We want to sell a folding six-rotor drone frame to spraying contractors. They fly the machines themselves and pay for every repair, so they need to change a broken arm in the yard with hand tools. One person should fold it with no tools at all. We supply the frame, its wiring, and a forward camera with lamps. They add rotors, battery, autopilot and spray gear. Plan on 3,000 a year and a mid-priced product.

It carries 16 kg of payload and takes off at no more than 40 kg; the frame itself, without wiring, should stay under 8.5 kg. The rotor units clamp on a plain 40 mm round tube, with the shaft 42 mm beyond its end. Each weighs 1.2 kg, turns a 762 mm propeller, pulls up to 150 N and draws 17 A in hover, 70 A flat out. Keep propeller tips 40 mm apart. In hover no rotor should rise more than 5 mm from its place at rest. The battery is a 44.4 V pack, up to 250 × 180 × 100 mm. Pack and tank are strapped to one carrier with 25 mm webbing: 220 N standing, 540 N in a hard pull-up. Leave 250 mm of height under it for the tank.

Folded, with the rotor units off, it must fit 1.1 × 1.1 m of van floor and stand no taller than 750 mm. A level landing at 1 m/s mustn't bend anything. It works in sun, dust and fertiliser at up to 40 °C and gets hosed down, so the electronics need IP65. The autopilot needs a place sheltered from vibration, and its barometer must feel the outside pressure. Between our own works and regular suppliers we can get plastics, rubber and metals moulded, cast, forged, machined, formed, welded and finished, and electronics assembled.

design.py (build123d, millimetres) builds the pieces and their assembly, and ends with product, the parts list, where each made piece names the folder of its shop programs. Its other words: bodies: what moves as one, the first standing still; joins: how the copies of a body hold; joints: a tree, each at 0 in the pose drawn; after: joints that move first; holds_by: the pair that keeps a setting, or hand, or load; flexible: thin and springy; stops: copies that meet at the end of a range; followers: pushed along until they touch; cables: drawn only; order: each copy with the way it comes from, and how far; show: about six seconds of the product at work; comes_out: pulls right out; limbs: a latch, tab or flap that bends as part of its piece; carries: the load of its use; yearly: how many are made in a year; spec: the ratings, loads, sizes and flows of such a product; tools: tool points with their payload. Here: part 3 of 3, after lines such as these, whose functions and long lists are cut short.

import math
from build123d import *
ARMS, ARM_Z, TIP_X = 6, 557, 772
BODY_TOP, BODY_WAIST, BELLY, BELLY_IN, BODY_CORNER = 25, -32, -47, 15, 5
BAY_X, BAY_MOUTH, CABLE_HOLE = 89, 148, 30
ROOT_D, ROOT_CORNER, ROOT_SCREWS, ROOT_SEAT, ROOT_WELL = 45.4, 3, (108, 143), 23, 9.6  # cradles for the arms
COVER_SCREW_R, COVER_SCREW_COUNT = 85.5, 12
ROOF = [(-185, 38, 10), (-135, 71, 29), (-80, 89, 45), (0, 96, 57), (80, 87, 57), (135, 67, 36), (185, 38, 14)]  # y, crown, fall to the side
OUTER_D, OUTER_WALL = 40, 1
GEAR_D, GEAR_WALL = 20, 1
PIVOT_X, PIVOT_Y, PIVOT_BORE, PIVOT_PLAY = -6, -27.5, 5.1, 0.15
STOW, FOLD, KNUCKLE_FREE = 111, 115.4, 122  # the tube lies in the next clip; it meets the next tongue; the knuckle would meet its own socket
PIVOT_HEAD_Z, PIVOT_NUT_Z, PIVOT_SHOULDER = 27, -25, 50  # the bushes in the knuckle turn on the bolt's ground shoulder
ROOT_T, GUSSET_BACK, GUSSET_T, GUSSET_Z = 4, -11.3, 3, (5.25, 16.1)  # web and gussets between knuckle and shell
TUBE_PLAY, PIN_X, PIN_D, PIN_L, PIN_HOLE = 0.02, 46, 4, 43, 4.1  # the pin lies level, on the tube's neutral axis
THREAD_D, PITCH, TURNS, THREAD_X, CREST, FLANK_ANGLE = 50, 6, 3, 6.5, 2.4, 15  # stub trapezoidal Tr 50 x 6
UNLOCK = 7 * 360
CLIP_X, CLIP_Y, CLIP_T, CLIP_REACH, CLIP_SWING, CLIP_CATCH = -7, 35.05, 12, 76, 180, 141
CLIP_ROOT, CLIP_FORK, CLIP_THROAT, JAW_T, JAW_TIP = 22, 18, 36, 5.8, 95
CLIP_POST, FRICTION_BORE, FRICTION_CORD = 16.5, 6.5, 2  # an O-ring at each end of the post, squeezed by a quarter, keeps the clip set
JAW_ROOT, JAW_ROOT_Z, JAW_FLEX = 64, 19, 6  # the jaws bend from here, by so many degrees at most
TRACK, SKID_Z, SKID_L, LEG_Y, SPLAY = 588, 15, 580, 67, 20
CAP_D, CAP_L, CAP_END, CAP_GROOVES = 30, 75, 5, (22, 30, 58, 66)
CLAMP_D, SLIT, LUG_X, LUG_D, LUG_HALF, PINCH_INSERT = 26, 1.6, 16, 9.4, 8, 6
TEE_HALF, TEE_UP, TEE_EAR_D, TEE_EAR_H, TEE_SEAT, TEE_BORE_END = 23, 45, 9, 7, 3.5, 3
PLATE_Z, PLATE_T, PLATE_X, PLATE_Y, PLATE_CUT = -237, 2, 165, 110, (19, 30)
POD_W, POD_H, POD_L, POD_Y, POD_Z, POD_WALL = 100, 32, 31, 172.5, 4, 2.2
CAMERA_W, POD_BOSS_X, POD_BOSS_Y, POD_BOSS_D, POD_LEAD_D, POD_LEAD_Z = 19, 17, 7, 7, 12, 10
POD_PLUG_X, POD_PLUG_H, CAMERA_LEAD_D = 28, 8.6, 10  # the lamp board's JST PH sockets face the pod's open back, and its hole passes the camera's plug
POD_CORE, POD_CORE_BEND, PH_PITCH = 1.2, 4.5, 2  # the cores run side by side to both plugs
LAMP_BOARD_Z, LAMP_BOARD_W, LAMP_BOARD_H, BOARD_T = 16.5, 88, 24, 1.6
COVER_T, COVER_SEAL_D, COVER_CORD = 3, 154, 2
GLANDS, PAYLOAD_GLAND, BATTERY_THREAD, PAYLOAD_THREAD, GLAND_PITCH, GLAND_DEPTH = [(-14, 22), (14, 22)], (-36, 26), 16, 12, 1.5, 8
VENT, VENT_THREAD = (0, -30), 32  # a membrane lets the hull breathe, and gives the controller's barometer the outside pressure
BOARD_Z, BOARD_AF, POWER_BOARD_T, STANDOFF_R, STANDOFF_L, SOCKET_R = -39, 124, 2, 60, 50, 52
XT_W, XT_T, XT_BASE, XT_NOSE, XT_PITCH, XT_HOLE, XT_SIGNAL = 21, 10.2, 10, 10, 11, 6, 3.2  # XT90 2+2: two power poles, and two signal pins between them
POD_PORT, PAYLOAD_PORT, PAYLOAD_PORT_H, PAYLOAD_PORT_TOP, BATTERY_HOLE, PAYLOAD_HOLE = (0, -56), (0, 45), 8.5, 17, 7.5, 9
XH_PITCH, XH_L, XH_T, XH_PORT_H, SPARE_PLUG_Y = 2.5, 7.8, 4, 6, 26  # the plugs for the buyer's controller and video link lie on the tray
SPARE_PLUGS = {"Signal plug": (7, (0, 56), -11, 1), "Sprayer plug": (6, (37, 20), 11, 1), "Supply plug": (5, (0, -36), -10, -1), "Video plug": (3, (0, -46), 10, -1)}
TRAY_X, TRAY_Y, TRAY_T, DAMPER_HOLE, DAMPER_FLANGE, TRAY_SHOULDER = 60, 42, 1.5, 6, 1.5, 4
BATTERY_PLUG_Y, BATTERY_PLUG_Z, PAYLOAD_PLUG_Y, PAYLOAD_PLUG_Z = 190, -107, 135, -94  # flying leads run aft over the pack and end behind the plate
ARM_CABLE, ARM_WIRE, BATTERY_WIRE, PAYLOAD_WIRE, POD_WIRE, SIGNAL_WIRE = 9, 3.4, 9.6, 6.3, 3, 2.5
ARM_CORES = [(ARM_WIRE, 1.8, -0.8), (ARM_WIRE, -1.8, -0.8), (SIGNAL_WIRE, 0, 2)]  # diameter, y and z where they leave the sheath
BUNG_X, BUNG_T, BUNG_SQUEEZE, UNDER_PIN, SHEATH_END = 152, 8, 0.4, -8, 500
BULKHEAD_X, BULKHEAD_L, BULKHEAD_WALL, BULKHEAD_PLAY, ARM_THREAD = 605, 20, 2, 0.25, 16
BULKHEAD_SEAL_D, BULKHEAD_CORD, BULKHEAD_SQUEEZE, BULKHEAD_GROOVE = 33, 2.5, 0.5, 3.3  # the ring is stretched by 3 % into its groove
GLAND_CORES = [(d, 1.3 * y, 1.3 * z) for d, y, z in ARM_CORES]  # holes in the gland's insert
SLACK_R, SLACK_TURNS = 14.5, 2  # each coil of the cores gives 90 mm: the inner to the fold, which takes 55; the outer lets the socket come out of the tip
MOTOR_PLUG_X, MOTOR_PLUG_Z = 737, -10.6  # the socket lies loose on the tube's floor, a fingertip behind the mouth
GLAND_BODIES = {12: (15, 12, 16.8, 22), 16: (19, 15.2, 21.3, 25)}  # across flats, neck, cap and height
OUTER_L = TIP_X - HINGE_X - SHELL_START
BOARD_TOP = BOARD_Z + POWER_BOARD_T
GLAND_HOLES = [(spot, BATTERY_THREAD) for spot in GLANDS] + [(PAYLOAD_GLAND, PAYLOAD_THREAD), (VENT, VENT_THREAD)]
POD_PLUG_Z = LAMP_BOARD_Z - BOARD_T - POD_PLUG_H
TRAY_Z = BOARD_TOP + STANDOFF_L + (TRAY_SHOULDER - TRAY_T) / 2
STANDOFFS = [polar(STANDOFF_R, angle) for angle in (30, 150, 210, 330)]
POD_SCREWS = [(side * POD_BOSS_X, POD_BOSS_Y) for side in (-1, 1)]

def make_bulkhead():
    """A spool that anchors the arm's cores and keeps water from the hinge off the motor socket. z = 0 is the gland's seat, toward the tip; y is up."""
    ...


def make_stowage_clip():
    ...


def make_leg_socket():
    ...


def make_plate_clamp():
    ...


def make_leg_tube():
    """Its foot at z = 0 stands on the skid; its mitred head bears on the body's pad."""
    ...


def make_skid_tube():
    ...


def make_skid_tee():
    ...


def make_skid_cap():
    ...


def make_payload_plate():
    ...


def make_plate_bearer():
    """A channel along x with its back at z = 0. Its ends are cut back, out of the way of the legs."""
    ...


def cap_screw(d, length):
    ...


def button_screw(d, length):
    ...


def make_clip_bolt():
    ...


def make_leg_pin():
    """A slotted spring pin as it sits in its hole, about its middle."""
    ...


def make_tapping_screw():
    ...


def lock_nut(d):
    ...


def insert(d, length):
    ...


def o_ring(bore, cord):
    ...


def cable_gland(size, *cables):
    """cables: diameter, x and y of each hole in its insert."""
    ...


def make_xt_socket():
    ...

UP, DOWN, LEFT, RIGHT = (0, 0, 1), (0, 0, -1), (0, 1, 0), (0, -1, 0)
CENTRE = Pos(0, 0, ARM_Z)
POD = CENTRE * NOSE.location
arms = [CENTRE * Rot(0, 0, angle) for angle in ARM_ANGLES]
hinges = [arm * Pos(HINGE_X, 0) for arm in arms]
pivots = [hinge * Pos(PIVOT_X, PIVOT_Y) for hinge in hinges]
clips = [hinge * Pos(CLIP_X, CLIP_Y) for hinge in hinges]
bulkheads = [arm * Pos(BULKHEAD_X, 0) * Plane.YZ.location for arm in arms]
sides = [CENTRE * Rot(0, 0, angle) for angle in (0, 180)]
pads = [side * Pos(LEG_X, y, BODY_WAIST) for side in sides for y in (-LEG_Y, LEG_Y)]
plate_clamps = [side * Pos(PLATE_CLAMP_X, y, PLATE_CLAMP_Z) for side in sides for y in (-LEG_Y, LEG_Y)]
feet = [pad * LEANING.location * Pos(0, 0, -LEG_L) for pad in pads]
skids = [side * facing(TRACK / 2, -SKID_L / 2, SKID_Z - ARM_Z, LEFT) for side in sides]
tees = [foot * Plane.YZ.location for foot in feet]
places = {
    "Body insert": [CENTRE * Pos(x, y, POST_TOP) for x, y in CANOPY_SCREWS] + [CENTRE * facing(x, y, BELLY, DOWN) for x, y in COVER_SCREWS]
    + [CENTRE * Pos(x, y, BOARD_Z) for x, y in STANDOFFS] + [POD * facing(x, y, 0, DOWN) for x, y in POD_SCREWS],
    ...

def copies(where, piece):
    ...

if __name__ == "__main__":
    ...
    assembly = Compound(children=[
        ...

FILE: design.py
        *copies("Motor socket", make_xt_socket()),  # Motor socket
        *copies(bulkheads, make_bulkhead()),  # Bulkhead
        *copies("Bulkhead seal", o_ring(BULKHEAD_SEAL_D, BULKHEAD_CORD)),  # Bulkhead seal
        *copies("Bulkhead screw", make_tapping_screw()),  # Bulkhead screw
        *copies("Arm gland", cable_gland(ARM_THREAD, *GLAND_CORES)),  # Arm gland
        *copies(clips, make_stowage_clip()),  # Stowage clip
        *copies("Friction ring", o_ring(FRICTION_BORE, FRICTION_CORD)),  # Friction ring
        *copies("Clip bolt", make_clip_bolt()),  # Clip bolt
        *copies("Clip nut", lock_nut(4)),  # Clip nut
        *copies(pads, make_leg_socket()),  # Leg socket
        *copies("Frame insert", insert(4, 8)),  # Frame insert
        *copies("Pad screw", cap_screw(4, 12)),  # Pad screw
        *copies([foot * Pos(0, 0, GEAR_D / 2) for foot in feet], make_leg_tube()),  # Leg tube
        *copies(plate_clamps, make_plate_clamp()),  # Plate clamp
        *copies("Pinch insert", insert(3, PINCH_INSERT)),  # Pinch insert
        *copies("Pinch screw", cap_screw(3, 16)),  # Pinch screw
        *copies("Leg pin", make_leg_pin()),  # Leg pin
        CENTRE * Pos(0, 0, PLATE_Z - PLATE_T) * make_payload_plate(),  # Payload plate-1
        *copies("Plate bearer", make_plate_bearer()),  # Plate bearer
        *copies("Plate screw", button_screw(4, 14)),  # Plate screw
        *copies("Plate nut", lock_nut(4)),  # Plate nut
        *copies(tees, make_skid_tee()),  # Skid tee
        *copies("Tee screw", cap_screw(3, 12)),  # Tee screw
        *copies("Tee nut", lock_nut(3)),  # Tee nut
        *copies(skids, make_skid_tube()),  # Skid tube
        *copies("Front cap", make_skid_cap()),  # Front cap
        *copies("Rear cap", make_skid_cap()),  # Rear cap
    ])


# The product

NUMBERS = range(1, ARMS + 1)
LEGS = range(1, len(pads) + 1)
INSERT_HOSTS = [f"Root clamp-{k}" for k in NUMBERS] + ["Centre body-1"] * COVER_SCREW_COUNT + ["Bottom cover-1"] * len(STANDOFFS) + ["Nose pod-1"] * len(POD_SCREWS)
JAWS = [("upper", 1, OUTER_D / 4, OUTER_D), ("lower", -1, -OUTER_D, -OUTER_D / 4)]


def spot(place, *point):
    return [round(v, 3) for v in (place * Pos(*point)).position]


def way(place, *direction):
    return [round(v, 6) for v in (place * Pos(*direction)).position - place.position]


def share(k, each):
    """Numbers of the copies that belong to the k-th arm or leg."""
    return range((k - 1) * each + 1, k * each + 1)


def every_copy(piece):
    return range(1, len(places[piece]) + 1)


def inserts_in(host):
    return [n for n, name in enumerate(INSERT_HOSTS, 1) if name == host]


def put(name, direction, travel, **more):
    return {"put": [name], "from": direction, "travel": travel, **more}


def fit(piece, numbers, travel, sense=1):
    """Steps that bring copies in along their own axes."""
    return [put(f"{piece}-{n}", way(places[piece][n - 1], 0, 0, sense), travel) for n in numbers]


def arm_steps(k):
    """The arm's lead is built and tested with its bulkhead and socket, and is drawn in from the tip, under the tube's pin. Its root end then takes the bung, and last the plug."""
    out, inward, left, right = (way(arms[k - 1], *d) for d in ((1, 0, 0), (-1, 0, 0), LEFT, RIGHT))
    return [
        {"group": f"outer arm {k}", "steps": [{"put": [f"Outer hinge-{k}"]}, *fit("Pivot bush", share(k, 2), 12, -1), put(f"Outer tube-{k}", out, 60), *fit("Tube pin", [k], 50)]},
        {"group": f"bulkhead {k}", "steps": [{"put": [f"Bulkhead-{k}"]}, *fit("Bulkhead seal", [k], 10), *fit("Arm gland", [k], 12)]},
        {"group": f"arm {k}", "steps": [
            {"put": [f"Inner hinge-{k}"]}, put(f"Inner tube-{k}", inward, 65), *fit("Hinge screw", share(k, 8), 12), *fit("Hole plug", share(k, 2), 12),
            put(f"@outer arm {k}", right, 70), *fit("Pivot bolt", [k], 70), *fit("Pivot nut", [k], 10),
            put(f"Sleeve seal-{k}", out, OUTER_L), put(f"Lock mark-{k}", out, OUTER_L), put(f"Lock sleeve-{k}", out, OUTER_L + 5, lead=PITCH, at=spot(hinges[k - 1], 0, 0, 0)),
            *fit("Friction ring", share(k, 2), 15), put(f"Stowage clip-{k}", left, 20), *fit("Clip bolt", [k], 55), *fit("Clip nut", [k], 10),
            put(f"Root collar-{k}", inward, 110), put(f"@bulkhead {k}", out, TIP_X - BULKHEAD_X + BULKHEAD_L + 5), *fit("Bulkhead screw", [k], 12),
            *fit("Motor socket", [k], TIP_X - MOTOR_PLUG_X + 5), put(f"Tube bung-{k}", inward, 75)]},
        put(f"@arm {k}", UP, 60), *fit("Root washer", share(k, 2), 30), *fit("Root screw", share(k, 2), 50),
        {"group": f"root clamp {k}", "steps": [{"put": [f"Root clamp-{k}"]}, *fit("Body insert", [k], 10)]}, put(f"@root clamp {k}", UP, 35)]


def leg_steps(k):
    down, outward = way(feet[k - 1], *DOWN), (-1) ** k
    lower = [n + 2 * len(pads) for n in share(k, 2)]
    return [
        {"group": f"leg socket {k}", "steps": [{"put": [f"Leg socket-{k}"]}, *fit("Pinch insert", share(k, 2), 8)]},
        put(f"@leg socket {k}", DOWN, 30), *fit("Pad screw", share(k, 4), 16), put(f"Leg tube-{k}", down, 70), *fit("Leg pin", [3 * k - 2], 30, outward), *fit("Pinch screw", share(k, 2), 20),
        {"group": f"plate clamp {k}", "steps": [{"put": [f"Plate clamp-{k}"]}, *fit("Pinch insert", lower, 8),
                                                *[put(f"Plate nut-{n}", LEFT, 15) for n in share(k, 2)]]},
        put(f"@plate clamp {k}", down, 370), *fit("Leg pin", [3 * k - 1], 30, outward), *fit("Pinch screw", lower, 20)]


def skid_steps(k):
    steps = [put(f"Skid tee-{leg}", way(feet[leg - 1], *DOWN), TEE_UP) for leg in share(k, 2)] + [put(f"Skid tube-{k}", way(sides[k - 1], *RIGHT), SKID_L)]
    steps += fit("Leg pin", [3 * leg for leg in share(k, 2)], 30)
    return steps + fit("Tee nut", share(k, 8), 12) + fit("Tee screw", share(k, 8), 20) + fit("Front cap", [k], CAP_L, -1) + fit("Rear cap", [k], CAP_L, -1)


def lead(d, finish, *through):
    """Each point: body, place, position and heading in that place."""
    return {"d": d, "finish": finish, "through": [[body, spot(place, *point), way(place, *heading)] for body, place, point, heading in through]}


def slack(k, start, end, sink=0):
    """Points on a loose coil of one core in the outer tube. It swells from its start and closes again to its end, which lies about an axis that is so far sunk."""
    def at(t):
        swell, blend = math.sin(math.pi * t) ** 2, math.sin(math.pi * t / 2) ** 2
        aside = Vector(0, *start[1:]) * (1 - blend) + Vector(0, *end[1:]) * blend
        aside = (aside * (1 - swell) + aside.normalized() * SLACK_R * swell).rotate(Axis.X, SLACK_TURNS * math.degrees(math.tau * t - math.sin(math.tau * t)))
        return aside + Vector(start[0] + (end[0] - start[0]) * t, 0, sink * blend * (1 - swell))

    steps = 8 * SLACK_TURNS
    return [(f"arm {k}", arms[k - 1], tuple(at(n / steps)), tuple((at((n + 0.01) / steps) - at((n - 0.01) / steps)).normalized())) for n in range(steps + 1)]


def arm_leads(k):
    """Two power wires and the twisted throttle pair run from their plug to the bung, in one sheath through the hinge and under the tube's pin, and in two coils to the socket.
    The socket is drawn out of the tip and plugged in the hand; the pair is then pushed back, and the rotor unit closes the tube."""
    arm, hinge, out = arms[k - 1], hinges[k - 1], (1, 0, 0)
    finishes, poles = ("red rubber", "black rubber", "white plastic"), ((XT_PITCH / 2, 0), (-XT_PITCH / 2, 0), (0, XT_SIGNAL))
    gland_start, gland_end = BULKHEAD_X - GLAND_DEPTH, BULKHEAD_X + GLAND_BODIES[ARM_THREAD][-1]
    cores = [lead(d, finish, ("frame", arm, (SOCKET_R, pole, BOARD_TOP + 2 * XT_BASE + XT_NOSE), UP), ("frame", arm, (SOCKET_R + 13, pole, 6), out),
                  ("frame", arm, (ROOT_SCREWS[0], y, z), out), ("frame", arm, (BUNG_X, y, z), out))
             for (d, y, z), finish, (pole, _) in zip(ARM_CORES, finishes, poles)]
    sheath = lead(ARM_CABLE, "black rubber", ("frame", arm, (BUNG_X, 0, 0), out), ("frame", arm, (BUNG_X + BUNG_T, 0, 0), out), ("frame", hinge, (PIVOT_X, 0, 0), out),
                  (f"arm {k}", hinge, (ROOT_T, 0, 0), out), (f"arm {k}", hinge, (PIN_X, 0, UNDER_PIN), out), (f"arm {k}", arm, (SHEATH_END, 0, 0), out))
    tails = [lead(d, finish, *slack(k, (SHEATH_END, y, z), (gland_start, *hole)), *slack(k, (gland_end, *hole), (MOTOR_PLUG_X, *pole), MOTOR_PLUG_Z))
             for (d, y, z), (_, *hole), finish, pole in zip(ARM_CORES, GLAND_CORES, finishes, poles)]
    return [*cores, sheath, *tails]


def flying_lead(x, y, size, plug_y, plug_z):
    """Points from under the board down through a gland, and aft to a plug."""
    tip = BELLY - COVER_T - GLAND_BODIES[size][-1]
    return [("frame", CENTRE, (x, y, BOARD_Z), DOWN), ("frame", CENTRE, (x, y, tip), DOWN), ("frame", CENTRE, (x, y + tip - plug_z, plug_z), LEFT), ("frame", CENTRE, (x, plug_y, plug_z), LEFT)]


def payload_lead():
    """From its plug on the power board over an arch, down through the board and out."""
    start, end = (Vector(*at, BOARD_TOP + PAYLOAD_PORT_TOP) for at in (PAYLOAD_PORT, PAYLOAD_GLAND))
    crown = (start + end) / 2 + Vector(UP) * (end - start).length / 2
    return lead(PAYLOAD_WIRE, "black rubber", ("frame", CENTRE, (*PAYLOAD_PORT, BOARD_TOP + PAYLOAD_PORT_H), UP), ("frame", CENTRE, tuple(start), UP),
                ("frame", CENTRE, tuple(crown), tuple((end - start).normalized())), ("frame", CENTRE, tuple(end), DOWN),
                *flying_lead(*PAYLOAD_GLAND, PAYLOAD_THREAD, PAYLOAD_PLUG_Y, PAYLOAD_PLUG_Z))


def controller_lead(port, x, side):
    """From the power board round the tray's edge to a plug that waits on the tray."""
    plug_z, bend = TRAY_Z + TRAY_T + XH_T / 2, 10
    return lead(POD_WIRE, "white plastic", ("frame", CENTRE, (*port, BOARD_TOP + XH_PORT_H), UP), ("frame", CENTRE, (x, side * (TRAY_Y + 7), plug_z - bend - 2), UP),
                ("frame", CENTRE, (x, side * (TRAY_Y - 5), plug_z), (0, -side, 0)), ("frame", CENTRE, (x, side * (SPARE_PLUG_Y + XH_L / 2), plug_z), (0, -side, 0)))

def pod_wires(y, z, heading, side, finishes):
    """The cores of one lead: between the pod's bosses, and from behind into the plug on that side of the lamp board."""
    along, lanes = (side, 0, 0), [n - (len(finishes) - 1) / 2 for n in range(len(finishes))]
    return [lead(POD_CORE, f"{finish} plastic", ("frame", POD, (0, y + lane * POD_CORE / 2, z), heading), ("frame", POD, (side * 9, lane * POD_CORE, POD_PLUG_Z + 1), along),
                 ("frame", POD, (side * (POD_PLUG_X - POD_CORE_BEND), lane * PH_PITCH, POD_PLUG_Z - POD_CORE_BEND), along), ("frame", POD, (side * POD_PLUG_X, lane * PH_PITCH, POD_PLUG_Z), UP))
            for lane, finish in zip(lanes, finishes)]


def made(folder, material, finish, **more):
    return {"folder": folder, "material": material, "finish": finish, **more}


def stainless(name):
    return {"bought": name, "finish": "stainless steel", "material": "stainless steel 304"}


def thread(male, d, pitch, start, end):
    return {"male": male, "d": d, "pitch": pitch, "from": start, "to": end}


def every(move):
    return {f"{name} {k}": value for name, value in move.items() for k in NUMBERS}


NYLON, BLACK, ANODISED = "PA6-GF30", "#343434 plastic", "#3a3a3a anodised"
product = {
    "name": "Folding hexacopter frame, 16 kg class",
    "yearly": 3000,
    "pieces": {
        "Centre body": made("centre_body", NYLON, BLACK),
        "Canopy": made("canopy", "ASA", "#e8690f plastic"),
        # Both gaskets are closed-cell EPDM sponge with a self-adhesive back
        "Canopy gasket": made("canopy_gasket", "foam", "black rubber"),
        "Pod gasket": made("pod_gasket", "foam", "black rubber"),
        "Bottom cover": made("bottom_cover", NYLON, BLACK, threads=[thread(False, size, GLAND_PITCH, [*at, -COVER_T], [*at, GLAND_DEPTH - COVER_T]) for at, size in GLAND_HOLES]),
        "Power board": made("power_board", "FR4", "green"),
        "Controller tray": made("controller_tray", "aluminium 5052-H32", ANODISED),
        "Nose pod": made("nose_pod", "ASA", BLACK),
        "Lamp board": made("lamp_board", "FR4", "green"),
        "Inner tube": made("inner_tube", "aluminium 6063-T6", ANODISED),
        "Root collar": made("root_collar", "rubber EPDM", "black rubber"),
        "Tube bung": made("tube_bung", "silicone", "black rubber"),
        "Root clamp": made("root_clamp", NYLON, BLACK),
        "Top plate": made("top_plate", "aluminium 6061-T6", ANODISED),
        "Bulkhead": made("bulkhead", NYLON, BLACK, threads=[thread(False, ARM_THREAD, GLAND_PITCH, [0, 0, 0], [0, 0, -GLAND_DEPTH])]),
        "Inner hinge": made("inner_hinge", "aluminium A360", ANODISED),
        "Outer hinge": made("outer_hinge", "aluminium A360", ANODISED),
        "Pivot bush": made("pivot_bush", "brass C360", "brass"),
        "Outer tube": made("outer_tube", "aluminium 6061-T6", ANODISED),
        "Tube pin": made("tube_pin", "stainless steel 304", "stainless steel"),
        "Lock sleeve": made("lock_sleeve", NYLON, BLACK),
        "Stowage clip": made("stowage_clip", "PA6", BLACK),
        "Leg socket": made("leg_socket", NYLON, BLACK),
        "Leg tube": made("leg_tube", "aluminium 7075-T6", ANODISED),
        "Plate clamp": made("plate_clamp", NYLON, BLACK),
        "Payload plate": made("payload_plate", "aluminium 6061-T6", ANODISED),
        "Plate bearer": made("plate_bearer", "aluminium 6063-T6", ANODISED),
        "Skid tee": made("skid_tee", NYLON, BLACK),
        "Skid tube": made("skid_tube", "aluminium 7075-T6", ANODISED),
        "Front cap": made("skid_cap", "rubber EPDM", "#e81414 rubber"),
        "Rear cap": made("skid_cap", "rubber EPDM", "black rubber"),
        # Screws that have no lock nut carry a nylon locking patch
        "Canopy screw": stainless("ISO7380 M3x8"), "Cover screw": stainless("ISO7380 M3x8"), "Hinge screw": stainless("ISO7380 M3x8"),
        "Pod screw": stainless("ISO4762 M3x10"), "Pinch screw": stainless("ISO4762 M3x16"), "Tee screw": stainless("ISO4762 M3x12"), "Lamp screw": stainless("TAPPING 2.9x9.5"),
        "Bulkhead screw": stainless("TAPPING 2.9x9.5"),
        "Root screw": stainless("ISO4762 M4x12"), "Pad screw": stainless("ISO4762 M4x12"), "Plate screw": stainless("ISO7380 M4x14"),
        "Top screw": stainless("ISO4762 M4x20"), "Plate nut": stainless("ISO10511 M4"),
        "Pivot bolt": {**stainless("shoulder screw 5 x 50, M4, stainless"), "grams": 10, "threads": [thread(True, 4, 0.7, [0, 0, -PIVOT_SHOULDER - 2], [0, 0, -PIVOT_SHOULDER - 8])]},
        "Pivot nut": stainless("ISO10511 M4"), "Leg pin": {**stainless("slotted spring pin ISO 8752 3 x 26, stainless"), "grams": 0.9, "flexible": True},
        "Clip bolt": stainless("ISO10642 M4x50"), "Clip nut": stainless("ISO10511 M4"), "Friction ring": {"bought": "ORING 6.5x2"},
        "Tee nut": stainless("ISO10511 M3"), "Canopy washer": {"bought": "NYLON M3"},
        "Body insert": {"bought": "INSERT M3x6"}, "Pinch insert": {"bought": "INSERT M3x6"}, "Frame insert": {"bought": "INSERT M4x8"},
        "Cover seal": {"bought": "ORING 154x2"}, "Sleeve seal": {"bought": "ORING 39.6x2.4"}, "Camera seal": {"bought": "ORING 16.5x1.5"}, "Bulkhead seal": {"bought": "ORING 33x2.5"},
        "Gland": {"bought": "GLAND M16"}, "Payload gland": {"bought": "GLAND M12"},
        "Arm gland": {"bought": "cable gland M16 x 1.5 with a three-hole insert, nylon, IP68", "material": "nylon", "finish": "black plastic", "grams": 6,
                      "threads": [thread(True, ARM_THREAD, GLAND_PITCH, [0, 0, 0], [0, 0, -GLAND_DEPTH])]},
        "Vent": {"bought": "screw-in membrane vent M32 x 1.5 with sealing ring, oil-repellent ePTFE, IP68, 16 l/min at 12 mbar", "material": "nylon", "finish": "black plastic", "grams": 14,
                 "threads": [thread(True, VENT_THREAD, GLAND_PITCH, [0, 0, 0], [0, 0, -GLAND_DEPTH])]},
        "Root washer": {"bought": "bonded seal M4, 4.6 x 9 x 1, stainless and nitrile", "material": "stainless steel 304", "finish": "stainless steel", "grams": 0.3},
        "Tray screw": {"bought": "shoulder screw 4 x 4, M3, stainless", "material": "stainless steel 304", "finish": "stainless steel", "grams": 1.5, "threads": [thread(True, 3, 0.5, [0, 0, -1.5], [0, 0, -7])]},
        **{name: {"bought": f"JST XH cable plug, {poles} poles, 3 A", "material": "nylon", "finish": "white plastic", "grams": poles / 7} for name, (poles, *_) in SPARE_PLUGS.items()},
        "Hole plug": {"bought": "hole plug 10 mm, flat head 13, panel 0.8 to 3.2", "material": "pa66", "finish": BLACK, "grams": 0.48},
        "Lock mark": {"bought": "self-adhesive acrylic marking tape 5 x 0.1, green", "material": "acrylic", "finish": "#2fbf3a plastic", "grams": 0.07, "flexible": True},
        "Damper": {"bought": "rubber grommet for a 6 mm hole, 6 x 4, 1.5 mm panel", "material": "rubber", "finish": "black rubber", "grams": 0.21, "flexible": True},
        "Standoff": {"bought": "male-female hexagon standoff M3 x 50 + 6, 5.5 across flats, brass", "material": "brass", "finish": "brass", "grams": 11,
                     "threads": [thread(True, 3, 0.5, [0, 0, 0], [0, 0, -6]), thread(False, 3, 0.5, [0, 0, STANDOFF_L], [0, 0, STANDOFF_L - 8])]},
        "Board socket": {"bought": "XT90 2+2 socket for boards, 45 A, 90 A peak, with two signal pins", "material": "nylon", "finish": "yellow plastic", "grams": 7},
        "Arm plug": {"bought": "XT90 2+2 cable plug, 45 A, 90 A peak, with two signal pins", "material": "nylon", "finish": "yellow plastic", "grams": 7},
        "Motor socket": {"bought": "XT90 2+2 cable socket, potted, 45 A, 90 A peak, with two signal pins", "material": "nylon", "finish": "black plastic", "grams": 7},
        "Battery plug": {"bought": "anti-spark battery plug, two poles, 12 mm contacts, 250 A, 500 A peak", "material": "nylon", "finish": "black plastic", "grams": 70},
        "Payload plug": {"bought": "sealed cable socket SP17 with cap, 9 poles, 400 V 5 A, IP68", "material": "nylon", "finish": "black plastic", "grams": 20},
        "Lamp lens": {"bought": "LED collimator lens 20 mm, 25 degrees, frosted", "material": "acrylic", "finish": "#d8d8d8 plastic", "grams": 2.5},
        "Camera": {"bought": "FPV camera module 19 x 19, 12 V 1 W, composite video", "material": "ABS", "finish": "#484848 plastic", "grams": 8},
    },
    "bodies": {
        "frame": ["Centre body-1"],
        **{f"arm {k}": [f"{piece}-{k}" for piece in ("Outer hinge", "Outer tube", "Tube pin", "Sleeve seal", "Lock mark", "Bulkhead", "Bulkhead seal", "Bulkhead screw", "Arm gland", "Motor socket")]
           + [f"Pivot bush-{n}" for n in share(k, 2)] for k in NUMBERS},
        **{f"sleeve {k}": [f"Lock sleeve-{k}"] for k in NUMBERS},
        **{f"clip {k}": [f"Stowage clip-{k}"] for k in NUMBERS},
    },
    "joins": [
        # The knurled inserts are melted in, not pressed cold
        *[[f"Body insert-{n}", host, "press"] for n, host in enumerate(INSERT_HOSTS, 1)],
        *[[f"Frame insert-{n}", "Centre body-1", "press"] for n in every_copy("Frame insert")],
        *[[f"Pinch insert-{n}", host, "press"] for n, host in enumerate([f"{piece}-{k}" for piece in ("Leg socket", "Plate clamp") for k in LEGS for _ in range(2)], 1)],
        *[[f"Lamp lens-{n}", "Nose pod-1", "glue"] for n in (1, 2)], ["Canopy gasket-1", "Centre body-1", "glue"], ["Pod gasket-1", "Centre body-1", "glue"],
        # An arm plug is held by its sprung contacts and is pulled by hand
        *[join for k in NUMBERS for join in (
            [f"Board socket-{k}", "Power board-1", "solder"], [f"Arm plug-{k}", f"Board socket-{k}", "press"], [f"Root collar-{k}", f"Inner tube-{k}", "press"],
            [f"Tube bung-{k}", f"Inner tube-{k}", "press"], [f"Outer tube-{k}", f"Outer hinge-{k}", "glue"], [f"Inner tube-{k}", f"Inner hinge-{k}", "glue"],
            [f"Tube pin-{k}", f"Outer hinge-{k}", "glue"], [f"Sleeve seal-{k}", f"Outer tube-{k}", "press"], [f"Lock mark-{k}", f"Outer tube-{k}", "glue"], [f"Bulkhead seal-{k}", f"Bulkhead-{k}", "press"],
            *[[f"Pivot bush-{n}", f"Outer hinge-{k}", "press"] for n in share(k, 2)], *[[f"Hole plug-{n}", f"Inner hinge-{k}", "snap"] for n in share(k, 2)])],
        *[join for k in LEGS for join in (
            [f"Leg socket-{k}", f"Leg tube-{k}", "clamp"], [f"Plate clamp-{k}", f"Leg tube-{k}", "clamp"],
            [f"Skid tee-{k}", f"Leg tube-{k}", "clamp"], [f"Skid tee-{k}", f"Skid tube-{(k + 1) // 2}", "clamp"],
            *[[f"Leg pin-{n}", f"Leg tube-{k}", "press"] for n in share(k, 3)])],
        ["Front cap-1", "Skid tube-1", "press"], ["Front cap-2", "Skid tube-2", "press"], ["Rear cap-1", "Skid tube-1", "press"], ["Rear cap-2", "Skid tube-2", "press"],
    ],
    # Its self-locking taper is what holds it tight, and the O-ring brakes it besides
    "joints": [joint for k in NUMBERS for joint in (
        {"name": f"fold {k}", "type": "hinge", "on": "frame", "moves": f"arm {k}", "at": spot(pivots[k - 1], 0, 0, 0), "axis": DOWN, "range": [0, FOLD],
         "after": {f"lock {k}": UNLOCK, f"lock {(k - 2) % ARMS + 1}": UNLOCK, f"fold {(k - 2) % ARMS + 1}": STOW / 2}},
        {"name": f"lock {k}", "type": "screw", "on": f"arm {k}", "moves": f"sleeve {k}", "at": spot(hinges[k - 1], 0, 0, 0), "axis": way(hinges[k - 1], 1, 0, 0), "pitch": PITCH,
         "range": [0, UNLOCK], "comes_out": True, "holds_by": [f"Lock sleeve-{k}", f"Sleeve seal-{k}"]},
        {"name": f"clip {k}", "type": "hinge", "on": "frame", "moves": f"clip {k}", "at": spot(clips[k - 1], 0, 0, 0), "axis": DOWN, "range": [0, CLIP_SWING],
         "holds_by": [f"Friction ring-{2 * k}", f"Stowage clip-{k}"]})],
    "limbs": [{"name": f"{name} jaw {k}", "of": f"Stowage clip-{k}", "box": [[-JAW_TIP - 1, -CLIP_T, low], [-JAW_ROOT, CLIP_T, high]],
               "at": spot(clips[k - 1], -JAW_ROOT, 0, side * JAW_ROOT_Z), "axis": way(clips[k - 1], 0, side, 0), "range": [0, JAW_FLEX]} for k in NUMBERS for name, side, low, high in JAWS],
    "followers": [{"joint": f"{name} jaw {k}", "between": [f"Stowage clip-{k}", f"Outer tube-{k % ARMS + 1}"], "toward": -1} for k in NUMBERS for name, *_ in JAWS],
    "stops": [stop for k in NUMBERS for stop in (
        {"joint": f"fold {k}", "at": 0, "between": [f"Outer tube-{k}", f"Inner hinge-{k}"]}, {"joint": f"fold {k}", "at": FOLD, "between": [f"Outer tube-{k}", f"Inner hinge-{(k - 2) % ARMS + 1}"]},
        {"joint": f"clip {k}", "at": 0, "between": [f"Stowage clip-{k}", f"Inner hinge-{k}"]}, {"joint": f"clip {k}", "at": CLIP_SWING, "between": [f"Stowage clip-{k}", f"Inner hinge-{k}"]})],
    # Supply rails
    #   44.4 V (50.4 V full), 100 A in hover and 420 A with all six rotors at full thrust: the buyer's 12-cell pack, by the battery plug (250 A, 500 A peak)
    #   and two 25 mm2 leads to the power board. Ten seconds at 420 A warm the leads by 14 K.
    #   Pulling the plug isolates it. The cells' protection is in the pack; as on other multirotors, no fuse lies before the rotors.
    #   44.4 V, 17 A to each arm in hover and 70 A at its full thrust: sockets J1 to J6 and two 12 AWG wires, to the flying socket for the buyer's rotor unit.
    #   44.4 V, 2.5 A (2.8 A on a full pack): the 5 A time-lag fuse F3, by J12 and two 0.75 mm2 cores of the payload lead to the buyer's pump. Both plugs bear 5 A.
    #   12 V, 1 A: fuse F1 and converter U1. F4 (0.5 A) passes 0.25 A by J10 and the pod lead to the lamp board, which feeds both LEDs and the camera;
    #   the LEDs' current returns by the lead's fourth core to their ballast R3, R4 and their switch Q1 on the power board.
    #   F5 (0.5 A) passes 0.3 A to the payload lead, for flow meter, level switch and radar; F6 (0.75 A) passes 0.4 A by J14 to the video plug.
    #   F3 to F6 sit in holders under the tray, and carry 60 % of their rating at most.
    #   5 V, 1.5 A: fuse F2 and converters U2 and U3, which feed nothing else, by J11 and the supply plug to the flight controller.
    #   U1 and U2 bear 100 V, and behind each one's fuse a surge diode clamps at 82 V.
    # Signals
    #   Throttles: from the buyer's flight controller by the signal plug and J9, then by the middle pins of J1 to J6 and a twisted pair, signal and return, in each arm.
    #   Pack voltage, divided by 21, and the lamps' switch line: by J11 and the supply plug.
    #   Video: from the camera's lead over the lamp board, by the pod lead, J10 and J14 to the video plug, for the buyer's transmitter.
    #   Pump speed, flow pulses, tank level and the radar's CAN pair: by the sprayer plug, J13, J12 and the payload lead.
    "cables": [
        *[cable for k in NUMBERS for cable in arm_leads(k)],
        *[lead(BATTERY_WIRE, finish, *flying_lead(*at, BATTERY_THREAD, BATTERY_PLUG_Y, BATTERY_PLUG_Z)) for at, finish in zip(GLANDS, ("black rubber", "red rubber"))],
        payload_lead(), *[controller_lead(*route) for _, *route in SPARE_PLUGS.values()],
        lead(POD_WIRE, "black rubber", ("frame", CENTRE, (*POD_PORT, BOARD_TOP + XH_PORT_H), UP), ("frame", CENTRE, (*POD_PORT, -10), UP),
             ("frame", CENTRE, (0, -BAY_X, POD_LEAD_Z), RIGHT), ("frame", POD, (0, POD_LEAD_Z - POD_Z, -10), UP), ("frame", POD, (0, POD_LEAD_Z - POD_Z, 0), UP)),
        *pod_wires(POD_LEAD_Z - POD_Z, 0, UP, 1, ("red", "black", "yellow", "white")), *pod_wires(0, LAMP_BOARD_Z, DOWN, -1, ("red", "black", "yellow")),
    ],
    "order": [
        {"put": ["Centre body-1"]}, *fit("Body insert", inserts_in("Centre body-1"), 10), *fit("Frame insert", every_copy("Frame insert"), 25), put("Pod gasket-1", RIGHT, 10),
        {"group": "pod", "steps": [{"put": ["Nose pod-1"]}, *fit("Body insert", inserts_in("Nose pod-1"), 10), *fit("Lamp lens", (1, 2), 35, -1),
                                   put("Camera seal-1", LEFT, 35), put("Camera-1", LEFT, 35), put("Lamp board-1", LEFT, 20), *fit("Lamp screw", (1, 2), 25)]},
        put("@pod", RIGHT, 20), *fit("Pod screw", (1, 2), 14),
        *[step for k in NUMBERS for step in arm_steps(k)], put("Top plate-1", UP, 25), *fit("Top screw", every_copy("Top screw"), 25),
        *fit("Root screw", every_copy("Root screw")[2 * ARMS:], 25),
        {"group": "board", "steps": [{"put": ["Power board-1"]}, *fit("Board socket", NUMBERS, 10)]},
        {"group": "bay floor", "steps": [{"put": ["Bottom cover-1"]}, *fit("Body insert", inserts_in("Bottom cover-1"), 10), *fit("Gland", (1, 2), 12), *fit("Payload gland", [1], 12),
                                         *fit("Vent", [1], 12), put("Cover seal-1", UP, 10), put("@board", UP, 15), *fit("Standoff", range(1, 5), 10), put("Battery plug-1", LEFT, 20), put("Payload plug-1", LEFT, 20)]},
        put("@bay floor", DOWN, 70), *fit("Cover screw", every_copy("Cover screw"), 12),
        *[step for k in LEGS for step in leg_steps(k)], put("Payload plate-1", DOWN, 30), *fit("Plate bearer", (1, 2), 30),
        *fit("Plate screw", range(1, 9), 14), *skid_steps(1), *skid_steps(2),
        *fit("Arm plug", NUMBERS, 70),
        {"group": "tray", "steps": [{"put": ["Controller tray-1"]}, *fit("Damper", range(1, 5), 8)]},
        put("@tray", UP, 30), *fit("Tray screw", range(1, 5), 20), *[put(f"{name}-1", UP, 15) for name in SPARE_PLUGS],
        put("Canopy gasket-1", UP, 25), put("Canopy-1", UP, 30), *fit("Canopy washer", NUMBERS, 35), *fit("Canopy screw", range(1, 7), 35),
    ],
    "show": [
        {"move": every({"lock": UNLOCK}), "seconds": 1},
        {"move": every({"fold": STOW / 2, "clip": CLIP_CATCH}), "seconds": 1},
        {"move": every({"fold": STOW}), "seconds": 1},
        {"move": every({"fold": STOW / 2}), "seconds": 1},
        {"move": every({"fold": 0, "clip": 0}), "seconds": 1},
        {"move": every({"lock": 0}), "seconds": 1},
        {"light": True, "seconds": 0.5},
    ],
    "tools": [{"on": "Payload plate-1", "at": [0, 0, ARM_Z + PLATE_Z], "payload_kg": 16}],
    "carries": [{"on": ["Payload plate-1"], "newtons": 220}],  # 16 kg of payload and a 22 Ah pack
    "spec": {"grams": 7700, "size": [2 * TIP_X, None, ARM_Z + max(crown for _, crown, _ in ROOF)], "volts": 44.4, "ip": 65,
             # A rotor pulls with 150 N, 42 mm beyond the tip; 170 N near the tip bends the hinge as much
             "loads": [{"on": "Outer tube-1", "newtons": 170, "way": UP, "at": [TIP_X - 10, 0, ARM_Z]}, {"on": "Payload plate-1", "newtons": 540, "way": DOWN}]},
}
